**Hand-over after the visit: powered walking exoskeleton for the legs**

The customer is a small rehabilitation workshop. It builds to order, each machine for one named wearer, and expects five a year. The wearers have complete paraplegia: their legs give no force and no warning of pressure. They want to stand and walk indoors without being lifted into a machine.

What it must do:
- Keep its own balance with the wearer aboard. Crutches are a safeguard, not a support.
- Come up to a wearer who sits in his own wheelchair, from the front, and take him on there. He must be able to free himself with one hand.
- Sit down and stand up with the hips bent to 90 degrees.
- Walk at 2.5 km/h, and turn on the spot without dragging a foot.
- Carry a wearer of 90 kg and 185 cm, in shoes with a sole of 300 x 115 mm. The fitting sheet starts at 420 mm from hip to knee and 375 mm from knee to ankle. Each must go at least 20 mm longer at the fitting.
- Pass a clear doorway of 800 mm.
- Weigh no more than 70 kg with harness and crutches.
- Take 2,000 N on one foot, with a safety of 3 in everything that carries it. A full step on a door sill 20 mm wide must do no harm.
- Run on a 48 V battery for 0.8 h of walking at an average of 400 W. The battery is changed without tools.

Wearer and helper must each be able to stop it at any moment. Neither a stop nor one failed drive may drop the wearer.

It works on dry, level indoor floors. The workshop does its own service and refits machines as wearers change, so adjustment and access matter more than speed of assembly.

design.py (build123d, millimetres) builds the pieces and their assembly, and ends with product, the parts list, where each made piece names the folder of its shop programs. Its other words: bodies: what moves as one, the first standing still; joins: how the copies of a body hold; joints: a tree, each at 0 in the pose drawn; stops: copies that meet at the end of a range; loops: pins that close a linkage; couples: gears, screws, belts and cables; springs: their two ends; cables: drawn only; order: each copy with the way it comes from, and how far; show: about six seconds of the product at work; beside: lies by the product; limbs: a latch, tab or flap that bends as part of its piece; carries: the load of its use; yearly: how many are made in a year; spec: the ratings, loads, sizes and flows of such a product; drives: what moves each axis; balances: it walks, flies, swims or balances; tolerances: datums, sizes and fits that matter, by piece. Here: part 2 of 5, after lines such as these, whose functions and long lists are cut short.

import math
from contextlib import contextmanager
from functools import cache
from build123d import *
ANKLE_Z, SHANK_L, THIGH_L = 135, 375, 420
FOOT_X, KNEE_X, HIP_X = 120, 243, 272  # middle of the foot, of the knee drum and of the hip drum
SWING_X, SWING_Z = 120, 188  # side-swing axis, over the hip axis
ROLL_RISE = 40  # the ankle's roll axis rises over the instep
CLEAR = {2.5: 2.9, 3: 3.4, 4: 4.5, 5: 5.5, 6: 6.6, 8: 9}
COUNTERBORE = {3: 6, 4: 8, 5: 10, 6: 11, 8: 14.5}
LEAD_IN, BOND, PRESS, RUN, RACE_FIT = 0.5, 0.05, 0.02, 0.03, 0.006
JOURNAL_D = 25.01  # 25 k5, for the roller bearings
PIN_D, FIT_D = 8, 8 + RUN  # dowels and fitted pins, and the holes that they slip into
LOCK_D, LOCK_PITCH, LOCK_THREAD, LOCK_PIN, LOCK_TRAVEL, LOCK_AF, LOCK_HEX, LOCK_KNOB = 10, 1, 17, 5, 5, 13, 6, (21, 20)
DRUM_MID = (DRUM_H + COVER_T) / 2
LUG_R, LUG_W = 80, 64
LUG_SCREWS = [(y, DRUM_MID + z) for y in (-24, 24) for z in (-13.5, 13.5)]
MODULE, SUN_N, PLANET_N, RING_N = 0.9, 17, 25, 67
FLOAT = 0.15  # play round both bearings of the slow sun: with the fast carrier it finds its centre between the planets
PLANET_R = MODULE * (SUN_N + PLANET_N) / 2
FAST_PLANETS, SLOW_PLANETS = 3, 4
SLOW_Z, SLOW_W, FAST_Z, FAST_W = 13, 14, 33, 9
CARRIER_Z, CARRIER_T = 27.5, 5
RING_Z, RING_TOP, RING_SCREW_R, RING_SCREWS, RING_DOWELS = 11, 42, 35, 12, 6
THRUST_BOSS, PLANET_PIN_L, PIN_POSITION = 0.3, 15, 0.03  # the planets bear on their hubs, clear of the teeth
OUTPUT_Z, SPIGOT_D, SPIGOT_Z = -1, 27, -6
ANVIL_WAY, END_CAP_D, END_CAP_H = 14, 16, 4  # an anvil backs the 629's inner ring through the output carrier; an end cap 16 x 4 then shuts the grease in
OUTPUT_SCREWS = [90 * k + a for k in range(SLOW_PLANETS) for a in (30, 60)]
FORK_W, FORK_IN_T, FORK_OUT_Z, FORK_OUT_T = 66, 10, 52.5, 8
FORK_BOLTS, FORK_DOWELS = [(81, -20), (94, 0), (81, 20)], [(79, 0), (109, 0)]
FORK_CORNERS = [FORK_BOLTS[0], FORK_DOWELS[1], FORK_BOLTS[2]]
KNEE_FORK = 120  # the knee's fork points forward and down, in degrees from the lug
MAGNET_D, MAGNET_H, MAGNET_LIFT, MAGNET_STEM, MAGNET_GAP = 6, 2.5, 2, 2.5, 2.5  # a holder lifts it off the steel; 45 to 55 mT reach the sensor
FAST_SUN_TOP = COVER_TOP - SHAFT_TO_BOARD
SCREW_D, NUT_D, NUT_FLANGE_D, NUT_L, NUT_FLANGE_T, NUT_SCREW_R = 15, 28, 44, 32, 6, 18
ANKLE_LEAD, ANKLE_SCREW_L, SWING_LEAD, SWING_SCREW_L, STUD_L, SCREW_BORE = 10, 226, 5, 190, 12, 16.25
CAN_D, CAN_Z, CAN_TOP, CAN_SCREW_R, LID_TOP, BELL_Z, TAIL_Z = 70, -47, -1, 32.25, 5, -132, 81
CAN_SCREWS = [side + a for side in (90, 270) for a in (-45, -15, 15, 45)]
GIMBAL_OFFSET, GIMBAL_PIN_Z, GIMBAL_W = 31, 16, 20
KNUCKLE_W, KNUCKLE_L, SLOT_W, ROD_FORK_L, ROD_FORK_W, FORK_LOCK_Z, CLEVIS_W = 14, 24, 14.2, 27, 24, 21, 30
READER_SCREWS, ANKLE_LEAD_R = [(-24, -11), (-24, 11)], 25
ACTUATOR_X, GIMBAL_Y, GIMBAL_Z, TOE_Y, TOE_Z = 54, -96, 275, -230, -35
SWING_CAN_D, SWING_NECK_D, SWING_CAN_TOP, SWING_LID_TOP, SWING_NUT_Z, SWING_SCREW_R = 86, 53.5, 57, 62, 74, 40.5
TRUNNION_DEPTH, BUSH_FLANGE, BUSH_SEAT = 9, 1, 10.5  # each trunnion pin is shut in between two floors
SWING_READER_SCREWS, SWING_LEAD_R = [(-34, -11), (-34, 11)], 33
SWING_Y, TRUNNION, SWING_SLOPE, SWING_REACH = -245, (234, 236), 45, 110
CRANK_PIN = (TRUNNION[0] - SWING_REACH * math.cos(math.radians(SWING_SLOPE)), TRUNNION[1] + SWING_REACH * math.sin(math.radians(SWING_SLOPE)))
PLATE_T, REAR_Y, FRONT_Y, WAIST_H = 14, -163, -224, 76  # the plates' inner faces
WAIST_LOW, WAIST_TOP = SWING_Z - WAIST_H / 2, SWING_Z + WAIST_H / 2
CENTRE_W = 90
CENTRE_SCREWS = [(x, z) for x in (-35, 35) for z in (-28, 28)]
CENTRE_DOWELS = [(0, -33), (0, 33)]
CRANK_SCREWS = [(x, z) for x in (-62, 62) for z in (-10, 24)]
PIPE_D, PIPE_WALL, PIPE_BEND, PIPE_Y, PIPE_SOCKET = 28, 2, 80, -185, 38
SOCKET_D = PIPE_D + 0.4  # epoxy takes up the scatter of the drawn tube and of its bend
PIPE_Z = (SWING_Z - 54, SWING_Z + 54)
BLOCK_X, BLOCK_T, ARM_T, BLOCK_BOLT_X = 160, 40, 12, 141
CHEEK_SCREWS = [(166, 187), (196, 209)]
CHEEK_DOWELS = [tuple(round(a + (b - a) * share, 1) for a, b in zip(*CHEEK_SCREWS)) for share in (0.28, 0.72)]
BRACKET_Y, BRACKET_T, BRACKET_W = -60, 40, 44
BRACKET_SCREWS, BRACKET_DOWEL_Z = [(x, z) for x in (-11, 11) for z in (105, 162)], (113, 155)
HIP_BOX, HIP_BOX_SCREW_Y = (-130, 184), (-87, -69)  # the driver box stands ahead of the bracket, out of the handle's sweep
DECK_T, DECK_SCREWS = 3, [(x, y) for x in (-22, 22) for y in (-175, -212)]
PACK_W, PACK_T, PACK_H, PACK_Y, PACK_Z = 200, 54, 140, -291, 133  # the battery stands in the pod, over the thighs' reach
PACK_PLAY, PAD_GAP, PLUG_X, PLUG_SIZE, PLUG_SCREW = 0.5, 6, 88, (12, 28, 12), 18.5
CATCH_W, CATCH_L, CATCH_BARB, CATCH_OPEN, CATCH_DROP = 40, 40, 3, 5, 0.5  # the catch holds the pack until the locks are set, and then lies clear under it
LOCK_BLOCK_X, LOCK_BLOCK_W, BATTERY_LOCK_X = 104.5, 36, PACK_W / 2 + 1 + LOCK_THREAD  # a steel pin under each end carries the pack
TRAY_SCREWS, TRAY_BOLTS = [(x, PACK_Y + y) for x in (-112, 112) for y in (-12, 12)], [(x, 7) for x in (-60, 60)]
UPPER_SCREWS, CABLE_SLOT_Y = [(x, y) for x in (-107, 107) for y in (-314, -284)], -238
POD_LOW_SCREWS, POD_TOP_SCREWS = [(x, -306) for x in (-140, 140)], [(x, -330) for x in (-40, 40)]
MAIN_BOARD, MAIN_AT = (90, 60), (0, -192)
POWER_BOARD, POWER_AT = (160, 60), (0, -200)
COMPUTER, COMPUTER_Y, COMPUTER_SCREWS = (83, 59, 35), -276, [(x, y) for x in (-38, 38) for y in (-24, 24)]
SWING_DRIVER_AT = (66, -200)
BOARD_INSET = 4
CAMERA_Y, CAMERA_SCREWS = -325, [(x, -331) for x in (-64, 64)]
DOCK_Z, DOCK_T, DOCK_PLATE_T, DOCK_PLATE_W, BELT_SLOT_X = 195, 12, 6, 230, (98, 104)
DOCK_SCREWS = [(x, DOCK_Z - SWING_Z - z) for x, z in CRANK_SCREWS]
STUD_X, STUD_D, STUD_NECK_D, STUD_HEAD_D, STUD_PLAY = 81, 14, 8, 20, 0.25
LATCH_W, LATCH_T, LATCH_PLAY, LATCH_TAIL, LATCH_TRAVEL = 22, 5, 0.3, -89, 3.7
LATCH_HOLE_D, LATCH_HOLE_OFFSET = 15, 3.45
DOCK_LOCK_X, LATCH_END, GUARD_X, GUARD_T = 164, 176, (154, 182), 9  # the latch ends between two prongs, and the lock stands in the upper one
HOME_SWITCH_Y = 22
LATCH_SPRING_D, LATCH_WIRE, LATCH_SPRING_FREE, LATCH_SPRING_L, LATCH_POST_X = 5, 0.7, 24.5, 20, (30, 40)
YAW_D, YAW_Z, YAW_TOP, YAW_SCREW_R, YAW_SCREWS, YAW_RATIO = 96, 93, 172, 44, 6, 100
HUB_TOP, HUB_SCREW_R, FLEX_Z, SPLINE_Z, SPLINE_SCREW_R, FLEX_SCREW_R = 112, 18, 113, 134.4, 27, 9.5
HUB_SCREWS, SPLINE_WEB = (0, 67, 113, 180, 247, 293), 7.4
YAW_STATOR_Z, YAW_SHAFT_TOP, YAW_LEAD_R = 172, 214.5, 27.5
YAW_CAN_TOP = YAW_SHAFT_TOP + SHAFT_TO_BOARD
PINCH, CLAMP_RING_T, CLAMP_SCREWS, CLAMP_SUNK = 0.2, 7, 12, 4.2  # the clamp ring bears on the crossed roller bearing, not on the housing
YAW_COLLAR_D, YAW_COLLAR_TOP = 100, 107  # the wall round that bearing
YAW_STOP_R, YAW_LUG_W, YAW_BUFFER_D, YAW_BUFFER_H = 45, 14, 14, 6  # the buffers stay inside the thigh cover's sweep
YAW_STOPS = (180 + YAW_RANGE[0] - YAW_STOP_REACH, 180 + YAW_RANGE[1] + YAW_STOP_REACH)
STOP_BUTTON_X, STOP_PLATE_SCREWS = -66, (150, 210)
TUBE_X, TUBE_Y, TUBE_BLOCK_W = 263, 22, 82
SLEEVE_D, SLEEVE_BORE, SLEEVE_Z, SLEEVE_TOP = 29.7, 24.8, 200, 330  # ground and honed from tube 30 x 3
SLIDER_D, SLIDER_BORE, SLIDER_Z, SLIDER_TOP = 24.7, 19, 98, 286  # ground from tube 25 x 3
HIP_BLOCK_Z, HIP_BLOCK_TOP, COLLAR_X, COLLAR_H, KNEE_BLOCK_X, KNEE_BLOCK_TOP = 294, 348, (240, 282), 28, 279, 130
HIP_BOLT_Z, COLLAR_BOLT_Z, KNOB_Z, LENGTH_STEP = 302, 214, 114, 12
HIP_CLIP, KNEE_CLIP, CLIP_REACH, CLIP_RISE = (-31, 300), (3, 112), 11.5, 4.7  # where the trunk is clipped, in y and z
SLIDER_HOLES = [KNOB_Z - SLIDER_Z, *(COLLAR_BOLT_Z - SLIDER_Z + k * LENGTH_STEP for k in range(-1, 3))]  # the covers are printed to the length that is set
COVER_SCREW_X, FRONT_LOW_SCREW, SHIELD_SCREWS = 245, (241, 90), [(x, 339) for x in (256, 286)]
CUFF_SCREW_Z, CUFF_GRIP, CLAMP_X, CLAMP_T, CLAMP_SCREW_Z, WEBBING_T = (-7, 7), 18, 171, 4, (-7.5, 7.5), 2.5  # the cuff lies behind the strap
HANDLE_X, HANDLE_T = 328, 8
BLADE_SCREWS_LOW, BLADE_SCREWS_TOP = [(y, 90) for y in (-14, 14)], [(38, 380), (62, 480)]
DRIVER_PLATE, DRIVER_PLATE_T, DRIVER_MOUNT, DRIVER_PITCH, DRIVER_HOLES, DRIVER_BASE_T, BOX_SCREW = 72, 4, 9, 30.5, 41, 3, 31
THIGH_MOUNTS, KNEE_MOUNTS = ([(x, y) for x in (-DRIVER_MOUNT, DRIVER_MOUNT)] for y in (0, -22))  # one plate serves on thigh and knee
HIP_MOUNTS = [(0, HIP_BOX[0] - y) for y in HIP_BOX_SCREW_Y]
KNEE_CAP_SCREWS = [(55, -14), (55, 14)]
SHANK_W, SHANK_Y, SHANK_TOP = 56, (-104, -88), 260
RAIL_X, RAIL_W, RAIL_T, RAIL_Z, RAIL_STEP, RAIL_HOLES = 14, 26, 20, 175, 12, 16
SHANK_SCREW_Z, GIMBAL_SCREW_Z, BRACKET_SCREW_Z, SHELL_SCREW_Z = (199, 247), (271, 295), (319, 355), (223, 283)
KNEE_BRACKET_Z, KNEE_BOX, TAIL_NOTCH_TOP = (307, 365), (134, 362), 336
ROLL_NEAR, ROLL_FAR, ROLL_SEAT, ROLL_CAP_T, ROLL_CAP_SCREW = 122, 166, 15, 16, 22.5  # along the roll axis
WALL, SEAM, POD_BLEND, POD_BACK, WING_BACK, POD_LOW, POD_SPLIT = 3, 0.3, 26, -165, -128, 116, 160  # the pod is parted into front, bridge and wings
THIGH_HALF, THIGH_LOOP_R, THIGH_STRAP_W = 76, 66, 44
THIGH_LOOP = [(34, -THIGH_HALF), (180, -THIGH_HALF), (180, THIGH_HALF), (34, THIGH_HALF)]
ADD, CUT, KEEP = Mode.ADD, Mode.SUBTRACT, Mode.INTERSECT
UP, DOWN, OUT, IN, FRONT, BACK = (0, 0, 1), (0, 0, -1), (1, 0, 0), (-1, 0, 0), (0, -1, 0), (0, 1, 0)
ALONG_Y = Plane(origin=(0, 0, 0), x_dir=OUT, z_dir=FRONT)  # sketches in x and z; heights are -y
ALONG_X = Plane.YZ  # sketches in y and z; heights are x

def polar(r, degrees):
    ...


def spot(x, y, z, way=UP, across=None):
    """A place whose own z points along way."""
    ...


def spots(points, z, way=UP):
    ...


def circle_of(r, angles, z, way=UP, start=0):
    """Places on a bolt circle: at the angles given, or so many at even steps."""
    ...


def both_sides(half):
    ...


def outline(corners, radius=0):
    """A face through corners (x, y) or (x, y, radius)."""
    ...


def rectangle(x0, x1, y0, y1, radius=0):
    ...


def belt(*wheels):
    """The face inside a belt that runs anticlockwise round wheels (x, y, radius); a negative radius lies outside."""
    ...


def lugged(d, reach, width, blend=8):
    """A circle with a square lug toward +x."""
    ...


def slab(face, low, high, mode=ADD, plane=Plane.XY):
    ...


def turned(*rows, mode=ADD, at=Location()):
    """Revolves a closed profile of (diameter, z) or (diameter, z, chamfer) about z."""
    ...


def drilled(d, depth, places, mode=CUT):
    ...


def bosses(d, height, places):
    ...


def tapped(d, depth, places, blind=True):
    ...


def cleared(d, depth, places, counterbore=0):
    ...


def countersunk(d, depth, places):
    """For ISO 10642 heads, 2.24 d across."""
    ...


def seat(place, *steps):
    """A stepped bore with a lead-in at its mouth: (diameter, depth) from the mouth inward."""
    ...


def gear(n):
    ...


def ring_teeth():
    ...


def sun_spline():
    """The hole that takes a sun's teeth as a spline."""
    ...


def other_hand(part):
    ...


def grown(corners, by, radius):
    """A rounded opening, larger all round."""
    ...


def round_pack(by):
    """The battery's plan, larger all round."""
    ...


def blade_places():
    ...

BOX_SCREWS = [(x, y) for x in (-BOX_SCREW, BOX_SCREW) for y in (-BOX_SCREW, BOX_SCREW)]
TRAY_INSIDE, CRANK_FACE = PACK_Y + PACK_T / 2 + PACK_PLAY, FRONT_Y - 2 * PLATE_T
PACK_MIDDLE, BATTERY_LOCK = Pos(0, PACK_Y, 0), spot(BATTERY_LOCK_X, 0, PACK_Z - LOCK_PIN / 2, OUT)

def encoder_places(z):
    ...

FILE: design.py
def make_ring_gear():
    """Its foot is piloted in the bore of the rotor's bearing, which bridges it and the drum's boss; the dowels take the torque."""
    with BuildPart() as ring:
        turned((0, RING_Z), (75, RING_Z, LEAD_IN), (75, 24), (69, 24), (69, RING_TOP, LEAD_IN), (0, RING_TOP))
        slab(ring_teeth(), RING_Z, RING_TOP, CUT)
        tapped(3, 6, circle_of(RING_SCREW_R, RING_SCREWS, RING_Z, DOWN, 15))
        drilled(3 + PRESS, 7, circle_of(RING_SCREW_R, RING_DOWELS, RING_Z, DOWN))
    return ring.part


def magnet_seat(z):
    """In a shaft's end, for the stem of the magnet's holder."""
    drilled(MAGNET_D + BOND, MAGNET_STEM + 0.5, [spot(0, 0, z)])


def make_magnet_holder():
    """Aluminium, so that no steel joins the magnet's poles; z = 0 lies on the shaft's end."""
    top = MAGNET_LIFT + MAGNET_H - 0.5
    with BuildPart() as holder:
        turned((0, -MAGNET_STEM), (MAGNET_D, -MAGNET_STEM, 0.3), (MAGNET_D, 0), (9, 0), (9, top, 0.3), (0, top))
        drilled(MAGNET_D + BOND, top - MAGNET_LIFT, [spot(0, 0, top)])
    return holder.part


def make_fast_sun():
    with BuildPart() as sun:
        slab(gear(SUN_N), FAST_Z, FAST_SUN_TOP)
        turned((0, FAST_Z), (0, FAST_Z - 8.5), (5 + RACE_FIT, FAST_Z - 8.5, LEAD_IN), (5 + RACE_FIT, FAST_Z - 0.5), (6.2, FAST_Z))
        magnet_seat(FAST_SUN_TOP)
    return sun.part


def make_slow_sun():
    top = CARRIER_Z + CARRIER_T
    with BuildPart() as sun:
        slab(gear(SUN_N), SLOW_Z, top)
        turned((0, SLOW_Z), (0, 4.5), (9 + RACE_FIT, 4.5, LEAD_IN), (9 + RACE_FIT, SLOW_Z - 0.5), (12, SLOW_Z - 0.5), (12, SLOW_Z))
        seat(spot(0, 0, top), (10 + FLOAT, 8), (8, 9))
    return sun.part


def planet(width, bore):
    hub, length = spot(0, 0, width + THRUST_BOSS), width + 2 * THRUST_BOSS
    with BuildPart() as wheel:
        slab(gear(PLANET_N), 0, width)
        bosses(round(bore) + 4, length, [hub])
        seat(hub, (bore, length))
    return wheel.part


def make_fast_planet():
    return planet(FAST_W, 9 - PRESS)


def make_slow_planet():
    return planet(SLOW_W, 12 - PRESS)


def make_fast_carrier():
    top = CARRIER_Z + CARRIER_T
    with BuildPart() as carrier:
        turned((0, CARRIER_Z), (50, CARRIER_Z, LEAD_IN), (50, top, LEAD_IN), (0, top))
        slab(sun_spline(), CARRIER_Z, top, CUT)
        drilled(5 - PRESS, CARRIER_T, circle_of(PLANET_R, FAST_PLANETS, top))
    return carrier.part


def make_output_carrier():
    top = SLOW_Z - 0.5
    with BuildPart() as carrier:
        turned((0, SPIGOT_Z), (SPIGOT_D - RUN, SPIGOT_Z, LEAD_IN), (SPIGOT_D - RUN, OUTPUT_Z), (50, OUTPUT_Z, LEAD_IN), (50, RING_Z), (54, RING_Z), (54, top), (0, top))
        seat(spot(0, 0, top), (26 + FLOAT, 8), (20, 9))
        seat(spot(0, 0, SPIGOT_Z, DOWN), (END_CAP_D, END_CAP_H))
        drilled(ANVIL_WAY, top - SPIGOT_Z, [spot(0, 0, top)])
        drilled(PIN_D - PRESS, top - OUTPUT_Z, circle_of(PLANET_R, SLOW_PLANETS, top))
        tapped(5, top - OUTPUT_Z, circle_of(PLANET_R, OUTPUT_SCREWS, OUTPUT_Z, DOWN), blind=False)
    return carrier.part


def make_output_spacer():
    """Keeps the output bearing's inner ring from creeping off the carrier."""
    with BuildPart() as spacer:
        turned((50.1, OUTPUT_Z), (55, OUTPUT_Z), (55, 3.8), (50.1, 3.8))
    return spacer.part


def output_plate(threaded):
    """The fork's inner plate, on the drive's output; its arm points to +x."""
    low = OUTPUT_Z - FORK_IN_T
    with BuildPart() as plate:
        slab(belt((0, 0, FORK_W / 2), *((x, y, FORK_W / 2 - abs(y) if y else 10) for x, y in FORK_CORNERS)), low, OUTPUT_Z)
        seat(spot(0, 0, OUTPUT_Z), (SPIGOT_D, FORK_IN_T))
        cleared(5, FORK_IN_T, circle_of(PLANET_R, OUTPUT_SCREWS, low, DOWN))
        drilled(FIT_D, FORK_IN_T, circle_of(PLANET_R, 2, OUTPUT_Z))  # two planet pins reach in as dowels
        drilled(PIN_D - PRESS, FORK_IN_T, spots(FORK_DOWELS, OUTPUT_Z))
        slab(rectangle(32, 68, -21, 21, 8), low, low + 5, CUT)
        if threaded:
            tapped(8, FORK_IN_T, spots(FORK_BOLTS, OUTPUT_Z), blind=False)
        else:
            cleared(8, FORK_IN_T, spots(FORK_BOLTS, OUTPUT_Z))
    return plate.part


def make_hip_output_plate():
    return output_plate(True)


def make_knee_output_plate():
    return output_plate(False)


def make_fork_plate():
    top = FORK_OUT_Z + FORK_OUT_T
    with BuildPart() as plate:
        slab(belt((0, 0, 38), *((x, y, 12 if y else 10) for x, y in FORK_CORNERS)), FORK_OUT_Z, top)
        seat(spot(0, 0, FORK_OUT_Z, DOWN), (65 - PRESS, 7), (61, FORK_OUT_T))
        cleared(8, FORK_OUT_T, spots(FORK_BOLTS, top))
        drilled(PIN_D - PRESS, FORK_OUT_T, spots(FORK_DOWELS, top))
        tapped(4, FORK_OUT_T, spots(KNEE_CAP_SCREWS, top), blind=False)
    return plate.part


def make_knee_spacer():
    with BuildPart() as spacer:
        slab(belt(*((x, y, 9) for x, y in FORK_CORNERS)), OUTPUT_Z, FORK_OUT_Z)
        cleared(8, FORK_OUT_Z - OUTPUT_Z, spots(FORK_BOLTS, FORK_OUT_Z))
        drilled(FIT_D, FORK_OUT_Z - OUTPUT_Z, spots(FORK_DOWELS, FORK_OUT_Z))
    return spacer.part


# ---------------------------------------------------------------- Screw actuators
def make_ankle_can():
    with BuildPart() as can:
        turned((37 - PRESS, CAN_Z, LEAD_IN), (66, CAN_Z, 1), (66, -17), (CAN_D, -17), (CAN_D, CAN_TOP, LEAD_IN), (60 + BOND, CAN_TOP, LEAD_IN), (60 + BOND, -31), (57.5, -31), (57.5, -37), (33, -37), (33, -39), (37 - PRESS, -39))
        tapped(2.5, 7.5, circle_of(CAN_SCREW_R, CAN_SCREWS, CAN_TOP))
    return can.part


def ankle_lead_places():
    return circle_of(ANKLE_LEAD_R, (90, 270), LID_TOP)


def make_ankle_lid():
    with BuildPart() as lid:
        slab(belt((0, 0, CAN_D / 2), (GIMBAL_OFFSET + 10, -6, 2), (GIMBAL_OFFSET + 10, 6, 2)), CAN_TOP, LID_TOP)
        bosses(60, 4, [spot(0, 0, CAN_TOP)])
        for hand in (1, -1):
            slab(rectangle(GIMBAL_OFFSET + hand * SLOT_W / 2, GIMBAL_OFFSET + hand * GIMBAL_W / 2, -7.5, 7.5, 1), LID_TOP, GIMBAL_PIN_Z + 7)
        seat(spot(0, 0, LID_TOP), (32 - PRESS, 7), (29, 10))
        drilled(PIN_D - PRESS, 24, [spot(GIMBAL_OFFSET + 12, 0, GIMBAL_PIN_Z, OUT)])
        cleared(2.5, 10, circle_of(CAN_SCREW_R, CAN_SCREWS, LID_TOP))
        tapped(2.5, 10, spots(READER_SCREWS, LID_TOP), blind=False)
        drilled(6, 10, ankle_lead_places())
    return lid.part


def make_ankle_shaft():
    with BuildPart() as shaft:
        turned((NUT_D + RUN, BELL_Z, LEAD_IN), (NUT_FLANGE_D, BELL_Z, LEAD_IN), (NUT_FLANGE_D, -114), (37, -110), (37, -97), (30, -92), (30, CAN_Z + 1), (25, CAN_Z + 1), (25, -33),
               (24 - BOND, -33), (24 - BOND, -9), (20, -9), (20, LID_TOP + 6, 0.45), (18.5, LID_TOP + 6), (18.5, TAIL_Z, 0.3), (SCREW_BORE, TAIL_Z), (SCREW_BORE, BELL_Z + NUT_L + 1), (NUT_D + RUN, BELL_Z + NUT_L + 1))
        tapped(3, 7.5, circle_of(NUT_SCREW_R, 4, BELL_Z, DOWN, 45))
    return shaft.part


def trunnion_places():
    return [spot(0, hand * SWING_NECK_D / 2, 0, (0, hand, 0)) for hand in (1, -1)]


def make_swing_can():
    with BuildPart() as can:
        turned((37 - PRESS, -12, LEAD_IN), (SWING_NECK_D, -12, 1), (SWING_NECK_D, 14), (SWING_CAN_D, 14, 2), (SWING_CAN_D, SWING_CAN_TOP, LEAD_IN), (76 + BOND, SWING_CAN_TOP, LEAD_IN), (76 + BOND, 24), (73, 24), (73, 17), (33, 17), (33, -5), (37 - PRESS, -5))
        tapped(2.5, 6.5, circle_of(SWING_SCREW_R, 6, SWING_CAN_TOP, start=30))
        drilled(6, 3, [spot(-SWING_LEAD_R, 0, 17)])  # motor lead
        drilled(PIN_D - PRESS, TRUNNION_DEPTH, trunnion_places())
    return can.part


def make_swing_lid():
    with BuildPart() as lid:
        turned((48, 52), (76, 52, LEAD_IN), (76, SWING_CAN_TOP), (SWING_CAN_D, SWING_CAN_TOP), (SWING_CAN_D, SWING_LID_TOP, LEAD_IN), (52 - PRESS, SWING_LID_TOP, LEAD_IN), (52 - PRESS, SWING_LID_TOP - 7), (48, SWING_LID_TOP - 7))
        cleared(2.5, 10, circle_of(SWING_SCREW_R, 6, SWING_LID_TOP, start=30))
        tapped(2.5, 10, spots(SWING_READER_SCREWS, SWING_LID_TOP), blind=False)
    return lid.part


def make_swing_rotor_shaft():
    with BuildPart() as shaft:
        turned((16, -20), (25, -20, 0.8), (25, 14), (30, 19), (30, 21), (38 - BOND, 21, LEAD_IN), (38 - BOND, 46), (40, 46), (40, SWING_LID_TOP), (NUT_FLANGE_D, SWING_LID_TOP), (NUT_FLANGE_D, SWING_NUT_Z, LEAD_IN),
               (NUT_D + RUN, SWING_NUT_Z, LEAD_IN), (NUT_D + RUN, SWING_NUT_Z - NUT_L - 1), (16, SWING_NUT_Z - NUT_L - 1))
        tapped(3, 7.5, circle_of(NUT_SCREW_R, 4, SWING_NUT_Z, start=45))
    return shaft.part


def make_rod_fork():
    with BuildPart() as fork:
        slab(outline([(-7, -7, 7), (7, -7, 7), (7, ROD_FORK_L), (-7, ROD_FORK_L)]), -ROD_FORK_W / 2, ROD_FORK_W / 2, plane=ALONG_X)
        slab(rectangle(-SLOT_W / 2, SLOT_W / 2, -12, 15, 3.5), -8, 8, CUT, ALONG_Y)
        drilled(PIN_D - PRESS, ROD_FORK_W, [spot(ROD_FORK_W / 2, 0, 0, OUT)])
        tapped(10, ROD_FORK_L - 14, [spot(0, 0, ROD_FORK_L)], blind=False)
        tapped(3, 8, [spot(ROD_FORK_W / 2, 0, FORK_LOCK_Z, OUT)], blind=False)  # a set screw keeps the motor's torque from undoing the stud
    return fork.part


def make_knuckle():
    """A universal joint's cross whose pins lie a little apart."""
    half = KNUCKLE_W / 2
    with BuildPart() as knuckle:
        slab(outline([(-half, -half, half), (half, -half, half), (half, KNUCKLE_L + half), (-half, KNUCKLE_L + half)]), -half, half, plane=ALONG_X)
        slab(outline([(-half, -half), (half, -half), (half, KNUCKLE_L + half, half), (-half, KNUCKLE_L + half, half)]), -half, half, KEEP, ALONG_Y)
        drilled(PIN_D + RUN, KNUCKLE_W, [spot(half, 0, 0, OUT), spot(0, half, KNUCKLE_L, BACK)])
    return knuckle.part


# ---------------------------------------------------------------- Waist
def make_waist_block():
    """z runs forward from the rear plate."""
    length = REAR_Y - FRONT_Y
    with BuildPart() as block:
        slab(rectangle(-CENTRE_W / 2, CENTRE_W / 2, -WAIST_H / 2, WAIST_H / 2, 4), 0, length)
        slab(outline([*both_sides([(27, -27, 6.5), (27, -19, 1), (41, -19, 6.5), (41, 19, 6.5), (27, 19, 1), (27, 27, 6.5)])]), 0, length, CUT)
        for z, way in ((0, DOWN), (length, UP)):
            tapped(6, 14, spots(CENTRE_SCREWS, z, way))
            drilled(5 - PRESS, 7, spots(CENTRE_DOWELS, z, way))
        for hand in (1, -1):
            tapped(4, 9, [spot(x, hand * WAIST_H / 2, REAR_Y - y, (0, hand, 0)) for x, y in DECK_SCREWS])
    return block.part


def make_waist_plate():
    """Front and rear are the same piece; z = 0 lies toward the waist block."""
    half = WAIST_H / 2
    with BuildPart() as plate:
        slab(belt((-70, half - 30, 30), (-SWING_X, 0, 30), (-70, 30 - half, 30), (70, 30 - half, 30), (SWING_X, 0, 30), (70, half - 30, 30)), 0, PLATE_T)
        for hand in (1, -1):
            seat(spot(hand * SWING_X, 0, 0, DOWN), (47 - PRESS, 12), (42, PLATE_T))
            slab(outline([(hand * x, y) for x, y in ((73, -23), (89, -20), (89, 20), (73, 23))], 5.5), 0, PLATE_T, CUT)
        slab(rectangle(-26, 26, -28, 28, 9), 0, PLATE_T, CUT)
        cleared(6, PLATE_T, spots(CENTRE_SCREWS, PLATE_T), counterbore=6.5)
        drilled(5 + RUN, PLATE_T, spots(CENTRE_DOWELS, PLATE_T))
        tapped(8, PLATE_T, spots(CRANK_SCREWS, PLATE_T), blind=False)
    return plate.part


def make_crank_bar():
    """Carries the fixed pins of both side-swing screws."""
    x, z = CRANK_PIN[0], CRANK_PIN[1] - SWING_Z
    with BuildPart() as bar:
        slab(belt((-66, -10, 13), (66, -10, 13), (x, z, 9.5), (52, 67, -30), (-52, 67, -30), (-x, z, 9.5)), 0, PLATE_T)
        slab(rectangle(-48, 48, -12, 27, 10), 0, PLATE_T, CUT)
        for hand in (1, -1):
            slab(outline([(hand * a, b) for a, b in ((78, 6), (116, 72), (70, 38))], 5.5), 0, PLATE_T, CUT)
        cleared(8, PLATE_T, spots(CRANK_SCREWS, PLATE_T))
        tapped(6, PLATE_T, spots(TRAY_BOLTS, PLATE_T), blind=False)
        drilled(10, PLATE_T, spots([(-x, z), (x, z)], PLATE_T))
    return bar.part


SWING_COLLAR = (2 + BLOCK_T + ARM_T, REAR_Y - FRONT_Y)


def make_swing_shaft():
    """z runs forward from the rear plate's inner face."""
    collar, end = SWING_COLLAR
    with BuildPart() as shaft:
        turned((16, -12), (JOURNAL_D, -12, LEAD_IN), (JOURNAL_D, collar), (31, collar), (31, end), (JOURNAL_D, end), (JOURNAL_D, end + 12, LEAD_IN), (16, end + 12))
    return shaft.part


def bush_seat(place):
    drilled(10, BUSH_SEAT, [place])
    drilled(5.5, ARM_T, [place])


def make_swing_block():
    """Drawn about the swing axis, seen from the front; z runs forward from its rear face."""
    at = lambda x, z: (x - SWING_X, z - SWING_Z)
    reach, top = BLOCK_X - SWING_X, BLOCK_T + ARM_T
    half = PIPE_Z[1] - SWING_Z + PIPE_D / 2 + 4
    with BuildPart() as block:
        slab(outline([(-21, -14, 20), (-2, -half, 5), (reach, -half, 3), (reach, half, 3), (-2, half, 5), (-21, 14, 20)]), 0, BLOCK_T)
        slab(belt((0, 0, 20), (*at(*CHEEK_SCREWS[0]), 10), (*at(*TRUNNION), 10)), BLOCK_T, top)
        bosses(31, 2, [spot(0, 0, 0)])
        slab(rectangle(19, reach - 5, -35, 35, 7.5), 0, BLOCK_T - 4, CUT)
        seat(spot(0, 0, top), (25 - PRESS, top + 2))
        for z in PIPE_Z:
            seat(spot(reach, z - SWING_Z, BLOCK_T / 2, OUT), (SOCKET_D, PIPE_SOCKET))
            cleared(6, BLOCK_T, [spot(*at(BLOCK_BOLT_X, z), BLOCK_T)])
        tapped(8, ARM_T, spots([at(*p) for p in CHEEK_SCREWS], top), blind=False)
        drilled(5 - PRESS, 7, spots([at(*p) for p in CHEEK_DOWELS], top))
        bush_seat(spot(*at(*TRUNNION), top))
    return block.part


def make_swing_block_right():
    return other_hand(make_swing_block())


CHEEK_GAP = SWING_NECK_D + 2 * BUSH_FLANGE + 0.5

def make_swing_cheek():
    """The front arm of the actuator's trunnion; z runs forward from the swing block."""
    screws, eye = [(x - SWING_X, z - SWING_Z) for x, z in CHEEK_SCREWS], (TRUNNION[0] - SWING_X, TRUNNION[1] - SWING_Z)
    top = CHEEK_GAP + ARM_T
    with BuildPart() as cheek:
        slab(belt(*((*p, 9) for p in screws)), 0, CHEEK_GAP)
        slab(belt((*screws[0], 10), (*eye, 10)), CHEEK_GAP, top)
        cleared(8, top, spots(screws, top), counterbore=ARM_T - 2)
        drilled(5 + PRESS, 8, spots([(x - SWING_X, z - SWING_Z) for x, z in CHEEK_DOWELS], 0, DOWN))
        bush_seat(spot(*eye, CHEEK_GAP, DOWN))
    return cheek.part


def make_swing_cheek_right():
    return other_hand(make_swing_cheek())


PIPE_START, PIPE_END, BRACKET_BOLT_Y = BLOCK_X - PIPE_SOCKET, BRACKET_Y - BRACKET_T + PIPE_SOCKET - 4, BRACKET_Y - BRACKET_T + 15


def pipe_holes():
    return [spot(BLOCK_BOLT_X, PIPE_Y - PIPE_D / 2, 0, FRONT), spot(HIP_X + PIPE_D / 2, BRACKET_BOLT_Y, 0, OUT)]


def make_waist_pipe():
    with BuildPart() as pipe:
        with BuildLine() as path:
            FilletPolyline((PIPE_START, PIPE_Y), (HIP_X, PIPE_Y), (HIP_X, PIPE_END), radius=PIPE_BEND)
        with BuildSketch(Plane((PIPE_START, PIPE_Y, 0), z_dir=OUT)):
            Circle(PIPE_D / 2)
            Circle(PIPE_D / 2 - PIPE_WALL, mode=CUT)
        sweep(path=path.line)
        cleared(6, PIPE_D, pipe_holes())
    return pipe.part


def make_hip_bracket():
    """Drawn about the rotation axis, from the hip axis up."""
    half, front = BRACKET_W / 2, BRACKET_Y - BRACKET_T
    with BuildPart() as bracket:
        slab(outline([(-half, YAW_Z), (half, YAW_Z), (half, PIPE_Z[1] + 21, 14), (-half, PIPE_Z[1] + 21, 14)], 3), -BRACKET_Y, -front, plane=ALONG_Y)
        for z in PIPE_Z:
            seat(spot(0, front, z, FRONT), (SOCKET_D, PIPE_END - front))
            cleared(6, BRACKET_W, [spot(half, BRACKET_BOLT_Y, z, OUT)])
        cleared(8, BRACKET_T, [spot(x, front, z, FRONT) for x, z in BRACKET_SCREWS], counterbore=BRACKET_T - 17)
        drilled(PIN_D + RUN, 7, [spot(0, BRACKET_Y, z, BACK) for z in BRACKET_DOWEL_Z])
        slab(rectangle(-15, 15, 174, 223, 7), -BRACKET_Y, -front, CUT, ALONG_Y)  # window
        for hand in (1, -1):
            tapped(4, 7, [spot(hand * half, y, HIP_BOX[1], (hand, 0, 0)) for y in HIP_BOX_SCREW_Y], blind=False)
    return bracket.part


def board_holes(size, at=(0, 0)):
    return [(at[0] + a * (size[0] / 2 - BOARD_INSET), at[1] + b * (size[1] / 2 - BOARD_INSET)) for a in (-1, 1) for b in (-1, 1)]


def driver_holes(place):
    return [place * Pos(x, 0, 0) for x in (-DRIVER_HOLES / 2, DRIVER_HOLES / 2)]


def swing_driver_places(z):
    return [spot(x, y, z, UP, BACK) for x, y in both_sides([SWING_DRIVER_AT])]


def top_deck_threads():
    return spots(board_holes(MAIN_BOARD, MAIN_AT), DECK_T) + [h for p in swing_driver_places(DECK_T) for h in driver_holes(p)]


def make_top_deck():
    with BuildPart() as deck:
        slab(rectangle(-84, 84, -230, -158, 6), 0, DECK_T)
        cleared(4, DECK_T, spots(DECK_SCREWS, DECK_T))
        tapped(3, DECK_T, top_deck_threads(), blind=False)
    return deck.part


def make_lower_deck():
    with BuildPart() as deck:
        slab(outline(both_sides([(72, -337), (84, -330), (124, -329), (150, -318), (150, -294), (124, -280), (124, -240), (90, -224), (44, -222), (44, -166)]), 4), 0, DECK_T)
        slab(round_pack(PACK_PLAY + WALL + 0.5), 0, DECK_T, CUT)
        slab(rectangle(-CATCH_W / 2 - 3, CATCH_W / 2 + 3, PACK_Y, TRAY_INSIDE + WALL + 4, 2), 0, DECK_T, CUT)  # room for the catch
        cleared(4, DECK_T, spots(DECK_SCREWS + POD_LOW_SCREWS + TRAY_SCREWS, DECK_T))
        tapped(3, DECK_T, spots(CAMERA_SCREWS, DECK_T), blind=False)
    return deck.part


def make_battery_lock_block():
    """Hangs under the lower deck, on the screws of the tray's flange; y counts from the pack's middle."""
    top, half, axis = WAIST_LOW - DECK_T, LOCK_BLOCK_W / 2, BATTERY_LOCK.position.Z
    with BuildPart() as block:
        slab(outline(both_sides([(7, axis - 9, 6), (half, axis + 2, 4), (half, top, 1)])), LOCK_BLOCK_X, BATTERY_LOCK_X, plane=ALONG_X)
        drilled(LOCK_D, BATTERY_LOCK_X - LOCK_BLOCK_X, [BATTERY_LOCK])
        tapped(4, 10.5, spots([(x, y - PACK_Y) for x, y in TRAY_SCREWS if x > 0], top))
    return block.part


def plug_outline(play=0):
    return rectangle(PLUG_X - PLUG_SIZE[0] / 2 - play, PLUG_X + PLUG_SIZE[0] / 2 + play, PACK_Y - PLUG_SIZE[1] / 2 - play, PACK_Y + PLUG_SIZE[1] / 2 + play, 2 + play)


PLUG_SCREWS = [(PLUG_X, PACK_Y + y) for y in (-PLUG_SCREW, PLUG_SCREW)]


def upper_deck_threads():
    return spots(board_holes(POWER_BOARD, POWER_AT) + PLUG_SCREWS, DECK_T)


def make_upper_deck():
    """The battery tray's lid; it carries the pack's plug, the power board and the vision computer."""
    with BuildPart() as deck:
        slab(outline(both_sides([(112, -321), (112, -276), (82, -250), (82, -168)]), 5), 0, DECK_T)
        slab(plug_outline(0.3), 0, DECK_T, CUT)
        slab(rectangle(-62, 62, CABLE_SLOT_Y - 7, CABLE_SLOT_Y + 7, 6), 0, DECK_T, CUT)
        slab(rectangle(-62, 62, -218, -182, 10), 0, DECK_T, CUT)
        drilled(3.9, DECK_T, spots(UPPER_SCREWS, DECK_T))
        cleared(3, DECK_T, spots([(x, COMPUTER_Y + y) for x, y in COMPUTER_SCREWS], DECK_T))
        tapped(3, DECK_T, upper_deck_threads(), blind=False)
    return deck.part


def depth_camera_place():
    return spot(0, CAMERA_Y - 4, 196, FRONT)


def stereo_camera_place():
    return spot(0, CAMERA_Y - 4, 169, FRONT)


def make_camera_bracket():
    with BuildPart() as bracket:
        slab(outline([(-42, WAIST_LOW), (42, WAIST_LOW), (42, 208, 4), (-42, 208, 4)]), -CAMERA_Y, 4 - CAMERA_Y, plane=ALONG_Y)
        slab(rectangle(-70, 70, CAMERA_Y - 12, CAMERA_Y, 2), WAIST_LOW, WAIST_LOW + 4)
        cleared(3, 4, spots(CAMERA_SCREWS, WAIST_LOW + 4))
        for place in (depth_camera_place(), stereo_camera_place()):
            cleared(3, 4, driver_holes(place))
    return bracket.part


# ---------------------------------------------------------------- Dock
STUDS = [(x, 0) for x in (-STUD_X, STUD_X)]
LATCH_MID = (LATCH_T + LATCH_PLAY) / 2
DOCK_LOCK = spot(DOCK_LOCK_X, -LATCH_W / 2 - 0.5 - LOCK_THREAD, LATCH_MID, FRONT)


def make_dock_bar():
    """The latch runs in its channel, against the waist plate; the post in the channel seats the spring and stops the latch."""
    half, depth, top = (LATCH_W + LATCH_PLAY) / 2, LATCH_T + LATCH_PLAY, DOCK_LOCK.position.Y
    with BuildPart() as bar:
        slab(outline([(-36, -16), (36, -16), (50, -29), (76, -29), (96, -17), (GUARD_X[0] - 6, -17, 4), (GUARD_X[0], top, 3), (GUARD_X[1] - 8, top, 3), (GUARD_X[1], -17, 3), (GUARD_X[1], 17, 2),
                      (96, 17), (76, 29), (50, 29), (36, 16), (20, 16), (8, HOME_SWITCH_Y + 8), (-8, HOME_SWITCH_Y + 8), (-20, 16), (-36, 16), (-50, 29), (-76, 29), (-96, 17), (-96, -17), (-76, -29), (-50, -29)], 8), 0, DOCK_T)
        slab(rectangle(GUARD_X[0] + 2, GUARD_X[1] - 10, top, -half, 2), 2 * LATCH_MID - DOCK_T + 1, 0)  # boss for the lock's thread, past the waist plate's end
        slab(rectangle(96, GUARD_X[0] - 8, -30, 30), GUARD_T, DOCK_T, CUT)  # room for the belt's loop
        slab(rectangle(LATCH_TAIL - LATCH_TRAVEL, 200, -half, half, 3.2) - rectangle(*LATCH_POST_X, -LATCH_SPRING_D / 2, LATCH_SPRING_D / 2, 0.5), 0, depth, CUT)
        slab(rectangle(GUARD_X[0], 200, -half, half, 3.2), 0, DOCK_T, CUT)  # way for a fingertip
        for place in spots(STUDS, DOCK_T):
            turned((0, 0), (STUD_D + 4, 0), (STUD_D + STUD_PLAY, (STUD_PLAY - 4) / 2), (STUD_D + STUD_PLAY, -DOCK_T), (0, -DOCK_T), mode=CUT, at=place)
        countersunk(8, DOCK_T, spots(DOCK_SCREWS, DOCK_T))
        drilled(LOCK_D, -half - top, [DOCK_LOCK])
        tapped(8, DOCK_T, [spot(0, HOME_SWITCH_Y, DOCK_T)], blind=False)
    return bar.part


def make_dock_latch():
    """Its holes stand off the studs' axes, so that their edges lie in the necks; once the lock is drawn out of its notch, a push on its end frees both."""
    half, window, notch = LATCH_W / 2, (LATCH_SPRING_D + 2 * LATCH_PLAY) / 2, LOCK_PIN / 2 + LATCH_PLAY
    with BuildPart() as latch:
        slab(rectangle(LATCH_TAIL, LATCH_END, -half, half, 4), 0, LATCH_T)
        drilled(LATCH_HOLE_D, LATCH_T, spots([(x + LATCH_HOLE_OFFSET, y) for x, y in STUDS], LATCH_T))
        slab(rectangle(LATCH_POST_X[0], LATCH_POST_X[1] + LATCH_SPRING_L, -window, window), 0, LATCH_T, CUT)
        slab(rectangle(DOCK_LOCK_X - notch, DOCK_LOCK_X + notch, -half - 2, LOCK_TRAVEL + 0.5 - half, 0.5), 0, LATCH_T, CUT)
        for x0, x1 in ((-60, 20), (102, GUARD_X[0])):
            slab(rectangle(x0, x1, -6, 6, 5), 0, LATCH_T, CUT)
    return latch.part


def make_latch_spring():
    return make_ring(LATCH_SPRING_D - 2 * LATCH_WIRE, LATCH_SPRING_D, LATCH_SPRING_L)


STUD_NECK = (DOCK_T - LATCH_T - 2 * LATCH_PLAY, DOCK_T + 0.1)


def make_dock_stud():
    """z runs forward from the dock plate's face; its nose pushes the latch aside."""
    low, high = STUD_NECK
    with BuildPart() as stud:
        turned((0, -DOCK_PLATE_T), (STUD_HEAD_D - 1, -DOCK_PLATE_T), (STUD_HEAD_D - 1, 0.5 - DOCK_PLATE_T), (STUD_D, (STUD_HEAD_D - STUD_D) / 2 - DOCK_PLATE_T), (STUD_D, low), (STUD_NECK_D, low), (STUD_NECK_D, high), (STUD_D, high), (STUD_D, high + 2), (6, high + 11), (0, high + 11))
    return stud.part


def make_dock_plate():
    """The front of the wearer's belt; its apron shows under the pod."""
    half, belt_y = DOCK_PLATE_W / 2, (DOCK_Z - WAIST_TOP + 3, DOCK_Z - WAIST_LOW - 3)
    with BuildPart() as plate:
        slab(outline(both_sides([(half, -38, 6), (half, 56, 20), (half - 8, 88, 10)])), 0, DOCK_PLATE_T)
        slab(rectangle(-56, 56, -24, HOME_SWITCH_Y - 8, 12), 0, DOCK_PLATE_T, CUT)
        for hand in (1, -1):
            slab(rectangle(*(hand * x for x in BELT_SLOT_X), *belt_y, 0.9), 0, DOCK_PLATE_T, CUT)
        slab(outline(both_sides([(20, 74, 2), (20, 54, 2.5), (26, 54, 2.5), (26, 80, 8)])), 0, DOCK_PLATE_T, CUT)  # the loop in the apron
        for place in spots(STUDS, DOCK_PLATE_T):
            turned((0, 0), (STUD_HEAD_D, 0), (STUD_D - PRESS, (STUD_D - PRESS - STUD_HEAD_D) / 2), (STUD_D - PRESS, -DOCK_PLATE_T), (0, -DOCK_PLATE_T), mode=CUT, at=place)
    return plate.part


# ---------------------------------------------------------------- Hip rotation: z from the hip axis, x forward
def yaw_foot_screws():
    return [(y, z - DRUM_MID) for y, z in LUG_SCREWS]


def make_yaw_foot():
    with BuildPart() as foot:
        turned((0, LUG_R), (70, LUG_R), (70, YAW_Z - 1), (58, YAW_Z - 1), (58, YAW_Z), (0, YAW_Z))
        slab(Rot(0, 0, 180) * lugged(70, YAW_STOP_R + 4, YAW_LUG_W, 7.5), LUG_R, LUG_R + 5.3)  # it swings between two buffers
        seat(spot(0, 0, YAW_Z), (20, 3), (PIN_D + RUN, YAW_Z - LUG_R))
        cleared(6, YAW_Z - LUG_R, spots(yaw_foot_screws(), YAW_Z), counterbore=7)
        drilled(COUNTERBORE[6] + 3, 1, spots(yaw_foot_screws(), YAW_Z))
        tapped(5, YAW_Z - LUG_R, circle_of(HUB_SCREW_R, HUB_SCREWS, YAW_Z), blind=False)
    return foot.part


def make_yaw_hub():
    with BuildPart() as hub:
        turned((0, YAW_Z - 2.5), (20 - RUN, YAW_Z - 2.5, LEAD_IN), (20 - RUN, YAW_Z + 0.1), (50, YAW_Z + 0.1, LEAD_IN), (50, YAW_Z + 13), (58, YAW_Z + 13), (58, HUB_TOP), (26, HUB_TOP), (26, FLEX_Z),
               (11 - RUN, FLEX_Z), (11 - RUN, FLEX_Z + 3, LEAD_IN), (0, FLEX_Z + 3))
        cleared(5, HUB_TOP - YAW_Z, circle_of(HUB_SCREW_R, HUB_SCREWS, HUB_TOP), counterbore=5.5)
        tapped(5, 10, circle_of(FLEX_SCREW_R, 6, FLEX_Z, start=30))
    return hub.part


def clamp_ring_places(z):
    return circle_of(YAW_SCREW_R, CLAMP_SCREWS, z, DOWN)


def make_yaw_housing():
    low = YAW_Z + PINCH
    with BuildSketch() as plan:
        Circle(YAW_D / 2 - 5)
        add(rectangle(0, -BRACKET_Y, -BRACKET_W / 2, BRACKET_W / 2, 2))
        with PolarLocations(YAW_SCREW_R, YAW_SCREWS, 30):
            Circle(4.5)
        fillet([v for v in plan.vertices() if 1 < abs(v.Y) and v.X < YAW_D / 2 and math.hypot(v.X, v.Y) < YAW_D / 2 - 4.9 or v.X < YAW_D / 2 and abs(abs(v.Y) - BRACKET_W / 2) < 0.01], 10.5)
    with BuildPart() as housing:
        slab(plan.sketch, low, YAW_TOP)
        slab(lugged(YAW_COLLAR_D, -BRACKET_Y, BRACKET_W, 10.5), low, YAW_COLLAR_TOP)
        seat(spot(0, 0, low, DOWN), (80, 13 - PINCH), (72, SPLINE_Z - SPLINE_WEB - low), (47, SPLINE_Z - low))
        seat(spot(0, 0, YAW_TOP), (76, YAW_TOP - SPLINE_Z - 6), (60, YAW_TOP - SPLINE_Z))
        tapped(4, 10, clamp_ring_places(low))
        tapped(4, 9, circle_of(YAW_SCREW_R, YAW_SCREWS, YAW_TOP, start=30))
        tapped(3, SPLINE_WEB, circle_of(SPLINE_SCREW_R, 12, SPLINE_Z), blind=False)
        tapped(8, 15, [spot(-BRACKET_Y, y, z, OUT) for y, z in BRACKET_SCREWS])
        drilled(PIN_D - PRESS, 6, [spot(-BRACKET_Y, 0, z, OUT) for z in BRACKET_DOWEL_Z])
    return housing.part


def make_yaw_clamp_ring():
    """Keeps the crossed roller bearing in against the leg's moment, and carries the buffers between its screws."""
    low = YAW_Z - CLAMP_RING_T
    with BuildPart() as ring:
        turned((71, low), (YAW_COLLAR_D, low, LEAD_IN), (YAW_COLLAR_D, YAW_Z), (71, YAW_Z))
        cleared(4, CLAMP_RING_T, clamp_ring_places(low), counterbore=CLAMP_SUNK)
        tapped(6, CLAMP_RING_T, circle_of(YAW_STOP_R, YAW_STOPS, low, DOWN), blind=False)
    return ring.part


def make_yaw_clamp_ring_right():
    return other_hand(make_yaw_clamp_ring())


def make_stop_plate():
    """Holds the wired stop button behind the left hip."""
    with BuildPart() as plate:
        slab(belt((*polar(YAW_SCREW_R, STOP_PLATE_SCREWS[0]), 6), (STOP_BUTTON_X, 0, 14), (*polar(YAW_SCREW_R, STOP_PLATE_SCREWS[1]), 6)), 0, DECK_T)
        drilled(70, DECK_T, [spot(0, 0, DECK_T)])
        drilled(16, DECK_T, [spot(STOP_BUTTON_X, 0, DECK_T)])
        cleared(4, DECK_T, circle_of(YAW_SCREW_R, STOP_PLATE_SCREWS, DECK_T))
    return plate.part


def make_yaw_can():
    seat_d = 24 - 2 * RACE_FIT
    with BuildPart() as can:
        turned((60 + BOND, YAW_TOP - 6, LEAD_IN), (76 - RUN, YAW_TOP - 6, LEAD_IN), (76 - RUN, YAW_TOP), (YAW_D, YAW_TOP), (YAW_D, YAW_TOP + 5, LEAD_IN), (66, YAW_TOP + 5), (66, 193, 1), (50, 193), (50, YAW_CAN_TOP, LEAD_IN),
               (33, YAW_CAN_TOP), (33, 210), (seat_d, 210, LEAD_IN), (seat_d, 204), (20, 204), (20, 194), (seat_d, 194), (seat_d, 188, LEAD_IN), (57.5, 188), (57.5, YAW_STATOR_Z + 10), (60 + BOND, YAW_STATOR_Z + 10))
        cleared(4, 5, circle_of(YAW_SCREW_R, YAW_SCREWS, YAW_TOP + 5, start=30))
        tapped(2.5, 5.5, encoder_places(YAW_CAN_TOP))
        drilled(4.5, 5, [spot(YAW_LEAD_R, 0, 193)])  # motor lead
    return can.part


def make_yaw_shaft():
    with BuildPart() as shaft:
        turned((0, SPLINE_Z + 0.6), (8, SPLINE_Z + 0.6, LEAD_IN), (8, SPLINE_Z + 11.1), (14, SPLINE_Z + 11.1), (14, YAW_STATOR_Z - 4), (24, YAW_STATOR_Z - 4), (24, YAW_STATOR_Z - 2), (20 - BOND, YAW_STATOR_Z - 2),
               (20 - BOND, YAW_STATOR_Z + 12, LEAD_IN), (15, YAW_STATOR_Z + 12), (15, 188), (12, 188), (12, YAW_SHAFT_TOP, LEAD_IN), (0, YAW_SHAFT_TOP))
        magnet_seat(YAW_SHAFT_TOP)
    return shaft.part


# ---------------------------------------------------------------- Thigh
TUBES = [(TUBE_X, y) for y in (-TUBE_Y, TUBE_Y)]
HIP_FLOOR, KNEE_FLOOR = HIP_X - DRUM_MID, KNEE_X - DRUM_MID
KNEE_DRIVE = spot(KNEE_FLOOR, 0, SHANK_L, OUT, UP)  # in the shank's frame, with the leg straight


def tube_bolt(z):
    return [spot(TUBE_X, -TUBE_BLOCK_W / 2, z, FRONT)]


def on_both_faces(points):
    return [spot(x, hand * TUBE_BLOCK_W / 2, z, (0, hand, 0)) for x, z in points for hand in (1, -1)]


def clip_places():
    """The trunk's clips on the hip block and on the knee block; their screws lie toward their own x."""
    return [spot(HIP_FLOOR + FORK_OUT_Z, *HIP_CLIP, OUT, BACK), spot(KNEE_BLOCK_X, *KNEE_CLIP, OUT, FRONT)]


def clip_screws(k):
    """One for each leg, as the blocks are turned round on the right."""
    x, y, z = (clip_places()[k] * Pos(CLIP_REACH, 0)).position
    return [spot(x, hand * y, z, OUT) for hand in (1, -1)]


def make_hip_block():
    x0, x1, half = HIP_FLOOR + OUTPUT_Z, HIP_FLOOR + FORK_OUT_Z, TUBE_BLOCK_W / 2
    with BuildPart() as block:
        slab(rectangle(x0, x1, -half, half, 3), HIP_BLOCK_Z, HIP_BLOCK_TOP)
        for place in spots(TUBES, HIP_BLOCK_Z, DOWN):
            seat(place, (SLEEVE_D + BOND, SLEEVE_TOP - HIP_BLOCK_Z))
        cleared(8, x1 - x0, [spot(x1, y, THIGH_L - r, OUT) for r, y in FORK_BOLTS])
        drilled(FIT_D, x1 - x0, [spot(x1, y, THIGH_L - r, OUT) for r, y in FORK_DOWELS])
        cleared(6, TUBE_BLOCK_W, tube_bolt(HIP_BOLT_Z))
        for y0, y1 in ((8, 36), (-36, -8)):
            slab(rectangle(TUBE_X + 19, x1 - 4, y0, y1, 6.5), HIP_BLOCK_Z, SLEEVE_TOP, CUT)
        tapped(4, 9, on_both_faces(SHIELD_SCREWS))
        tapped(4, 4, clip_screws(0), blind=False)
    return block.part


def make_thigh_collar():
    half = TUBE_BLOCK_W / 2
    with BuildPart() as collar:
        slab(rectangle(*COLLAR_X, -half, half, 3), SLEEVE_Z, SLEEVE_Z + COLLAR_H)
        for place in spots(TUBES, SLEEVE_Z, DOWN):
            seat(place, (SLEEVE_D + BOND, COLLAR_H))
        drilled(8.5, TUBE_BLOCK_W, tube_bolt(COLLAR_BOLT_Z))
        tapped(4, 9.5, on_both_faces([(COVER_SCREW_X, COLLAR_BOLT_Z)]))
        tapped(4, 9.5, [spot(COLLAR_X[1], 0, COLLAR_BOLT_Z + z, OUT) for z in (-DRIVER_MOUNT, DRIVER_MOUNT)])
        tapped(6, 14, cuff_places(COLLAR_X[0]))
    return collar.part


def cuff_places(x):
    return [spot(x, 0, COLLAR_BOLT_Z + z, IN) for z in CUFF_SCREW_Z]


def clamp_places(y):
    return [spot(CLAMP_X, hand * y, COLLAR_BOLT_Z, (0, hand, 0), UP) for hand in (1, -1)]


def clamp_screws(place):
    return [place * Pos(z, 0, 0) for z in CLAMP_SCREW_Z]


def make_thigh_cuff():
    """Cradles the outer half of the thigh; a tail of the strap is clamped on each arm."""
    half, mouth = [(CLAMP_X - 20, THIGH_HALF, 1), (CLAMP_X + 12, THIGH_HALF, 5), (194, 34, 40), (195, 13, 7.5), (COLLAR_X[0], 13, 1)], THIGH_LOOP[1][0]
    with BuildPart() as cuff:
        slab(outline([*half, *((x, -y, r) for x, y, r in reversed(half))]), SLEEVE_Z, SLEEVE_Z + COLLAR_H)
        slab(grown(THIGH_LOOP, WEBBING_T, THIGH_LOOP_R), SLEEVE_Z, SLEEVE_Z + COLLAR_H, CUT)
        cleared(6, COLLAR_X[0] - mouth, cuff_places(mouth), counterbore=COLLAR_X[0] - CUFF_GRIP - mouth)
        tapped(5, 11.5, [hole for place in clamp_places(THIGH_HALF) for hole in clamp_screws(place)])
    return cuff.part


def make_clamp_bar():
    with BuildPart() as bar:
        slab(rectangle(-THIGH_STRAP_W / 2, THIGH_STRAP_W / 2, -9, 9, 3), 0, CLAMP_T)
        countersunk(5, CLAMP_T, clamp_screws(Pos(0, 0, CLAMP_T)))
    return bar.part


def make_knee_block():
    half = TUBE_BLOCK_W / 2
    with BuildPart() as block:
        slab(rectangle(KNEE_FLOOR, KNEE_BLOCK_X, -half, half, 3), LUG_R, KNEE_BLOCK_TOP)
        slab(rectangle(KNEE_FLOOR - 1, TUBE_X - 16, -half - 1, half + 1), SLIDER_Z, KNEE_BLOCK_TOP, CUT)
        for place in spots(TUBES, KNEE_BLOCK_TOP):
            seat(place, (SLIDER_D + BOND, KNEE_BLOCK_TOP - SLIDER_Z))
        cleared(6, SLIDER_Z - LUG_R, spots([(KNEE_FLOOR + z, y) for y, z in LUG_SCREWS], SLIDER_Z), counterbore=SLIDER_Z - LUG_R - 9)
        drilled(PIN_D + RUN, 8, [spot(KNEE_X, 0, LUG_R, DOWN)])
        drilled(FIT_D, TUBE_BLOCK_W, tube_bolt(KNOB_Z))
        tapped(4, 6.5, clip_screws(1))
        tapped(4, 9.5, blade_places()[:2])
        tapped(4, 9.5, on_both_faces([FRONT_LOW_SCREW]))
    return block.part


def tube(d, bore, length, fitted, bolted=()):
    with BuildPart() as piece:
        turned((bore, 0), (d, 0), (d, length), (bore, length))
        for hole, heights in ((FIT_D, fitted), (CLEAR[6], bolted)):
            for z in heights:
                drilled(hole, d + 2, [spot(0, -d / 2 - 1, z, FRONT)])
    return piece.part


def make_thigh_sleeve():
    return tube(SLEEVE_D, SLEEVE_BORE, SLEEVE_TOP - SLEEVE_Z, [COLLAR_BOLT_Z - SLEEVE_Z], [HIP_BOLT_Z - SLEEVE_Z])


def make_thigh_slider():
    """Its row of holes sets the thigh's length."""
    return tube(SLIDER_D, SLIDER_BORE, SLIDER_TOP - SLIDER_Z, SLIDER_HOLES)


def make_handle():
    """The docking handle; drawn in y and z of the thigh, its own z points outward."""
    foot, top = HIP_FLOOR + FORK_OUT_Z + FORK_OUT_T, HANDLE_X + HANDLE_T
    bolts = [(y, THIGH_L - r) for r, y in FORK_BOLTS]
    with BuildPart() as handle:
        slab(outline([(-31, 348), (-31, 331), (-8, 303), (10, 303), (52, 352), (84, 470, 40), (92, 522, 20), (134, 560, 14), (126, 640, 12), (58, 654, 16), (58, 545, 40), (36, 480, 40), (16, 375, 25)], 9), HANDLE_X, top)
        slab(belt(*((*p, 9) for p in bolts)), foot, HANDLE_X)
        slab(outline([(78, 532), (116, 568), (110, 625), (78, 632)], 7), HANDLE_X, top, CUT)
        slab(outline([(44, 396), (52, 386), (71, 462), (49, 462)], 4), HANDLE_X, top, CUT)
        cleared(8, top - foot, spots(bolts, top), counterbore=top - foot - 8.5)
        tapped(4, HANDLE_T, spots(BLADE_SCREWS_TOP, top), blind=False)
    return handle.part


def make_handle_right():
    return other_hand(make_handle())


def plate_driver_places(z=DRIVER_PLATE_T):
    return [spot(0, y, z) for y in (-DRIVER_PITCH / 2, DRIVER_PITCH / 2)]


def driver_plate_threads():
    return [h for p in plate_driver_places() for h in driver_holes(p)] + spots(BOX_SCREWS, DRIVER_PLATE_T)


def plate_for_drives(face, mounts):
    with BuildPart() as plate:
        slab(face, 0, DRIVER_PLATE_T)
        countersunk(4, DRIVER_PLATE_T, spots(mounts, DRIVER_PLATE_T))
        tapped(3, DRIVER_PLATE_T, driver_plate_threads(), blind=False)
    return plate.part


def make_driver_plate():
    half = DRIVER_PLATE / 2
    return plate_for_drives(rectangle(-half, half, -half, half, 6), THIGH_MOUNTS + KNEE_MOUNTS)


def make_hip_driver_plate():
    """Its tail lies on the hip bracket's side."""
    half = DRIVER_PLATE / 2
    return plate_for_drives(outline(both_sides([(14, HIP_MOUNTS[1][1] - 7), (18, -half, 2), (half, -half), (half, half)]), 6), HIP_MOUNTS)


# ---------------------------------------------------------------- Shank and ankle: x from the middle of the foot
def rail_places(heights):
    return [spot(x, SHANK_Y[0], z, FRONT) for x in (-RAIL_X, RAIL_X) for z in heights]


def knee_box_place():
    return spot(KNEE_BOX[0] - FOOT_X, SHANK_Y[0], KNEE_BOX[1], FRONT) * Rot(0, 0, 45)


def make_knee_bracket():
    side = KNEE_FLOOR + OUTPUT_Z - FORK_IN_T - FOOT_X
    bolts, dowels = ([(KNEE_DRIVE * Rot(0, 0, KNEE_FORK) * Pos(x, y)).position for x, y in holes] for holes in (FORK_BOLTS, FORK_DOWELS))
    with BuildPart() as bracket:
        slab(outline([(-SHANK_W / 2, SHANK_Y[0]), (side, SHANK_Y[0]), (side, -50), (side - 24, -50), (side - 52, SHANK_Y[1], 12), (-SHANK_W / 2, SHANK_Y[1])], 3), *KNEE_BRACKET_Z)
        slab(outline([(ACTUATOR_X + 1 + x, SHANK_Y[0] + y, r) for x, y, r in both_sides([(28, -8, 0), (12, 8, 8)])]), KNEE_BRACKET_Z[0], TAIL_NOTCH_TOP, CUT)  # room for the outer actuator's tail
        tapped(8, 21, [spot(side, p.Y, p.Z, OUT) for p in bolts])
        drilled(FIT_D, 9, [spot(side, p.Y, p.Z, OUT) for p in dowels])
        cleared(6, SHANK_Y[1] - SHANK_Y[0], rail_places(BRACKET_SCREW_Z), counterbore=7)
        tapped(4, 9, [knee_box_place() * Pos(*mount) for mount in KNEE_MOUNTS])
    return bracket.part


def make_knee_bracket_right():
    return other_hand(make_knee_bracket())


def make_shank_rail():
    """Its row of holes sets the shank's length; z points forward."""
    with BuildPart() as rail:
        slab(rectangle(-RAIL_W / 2, RAIL_W / 2, RAIL_Z - 10, RAIL_Z + RAIL_STEP * (RAIL_HOLES - 1) + 10, 3), 0, RAIL_T)
        tapped(6, RAIL_T, spots([(0, RAIL_Z + RAIL_STEP * k) for k in range(RAIL_HOLES)], RAIL_T), blind=False)
    return rail.part


ROLL = spot(0, 0, 0, (0, -math.cos(math.radians(ROLL_RISE)), math.sin(math.radians(ROLL_RISE))), OUT)  # z along the roll axis, y up across it


def roll_cap_places(z):
    return spots([(x, y) for x in (-ROLL_CAP_SCREW, ROLL_CAP_SCREW) for y in (-ROLL_CAP_SCREW, ROLL_CAP_SCREW)], z)
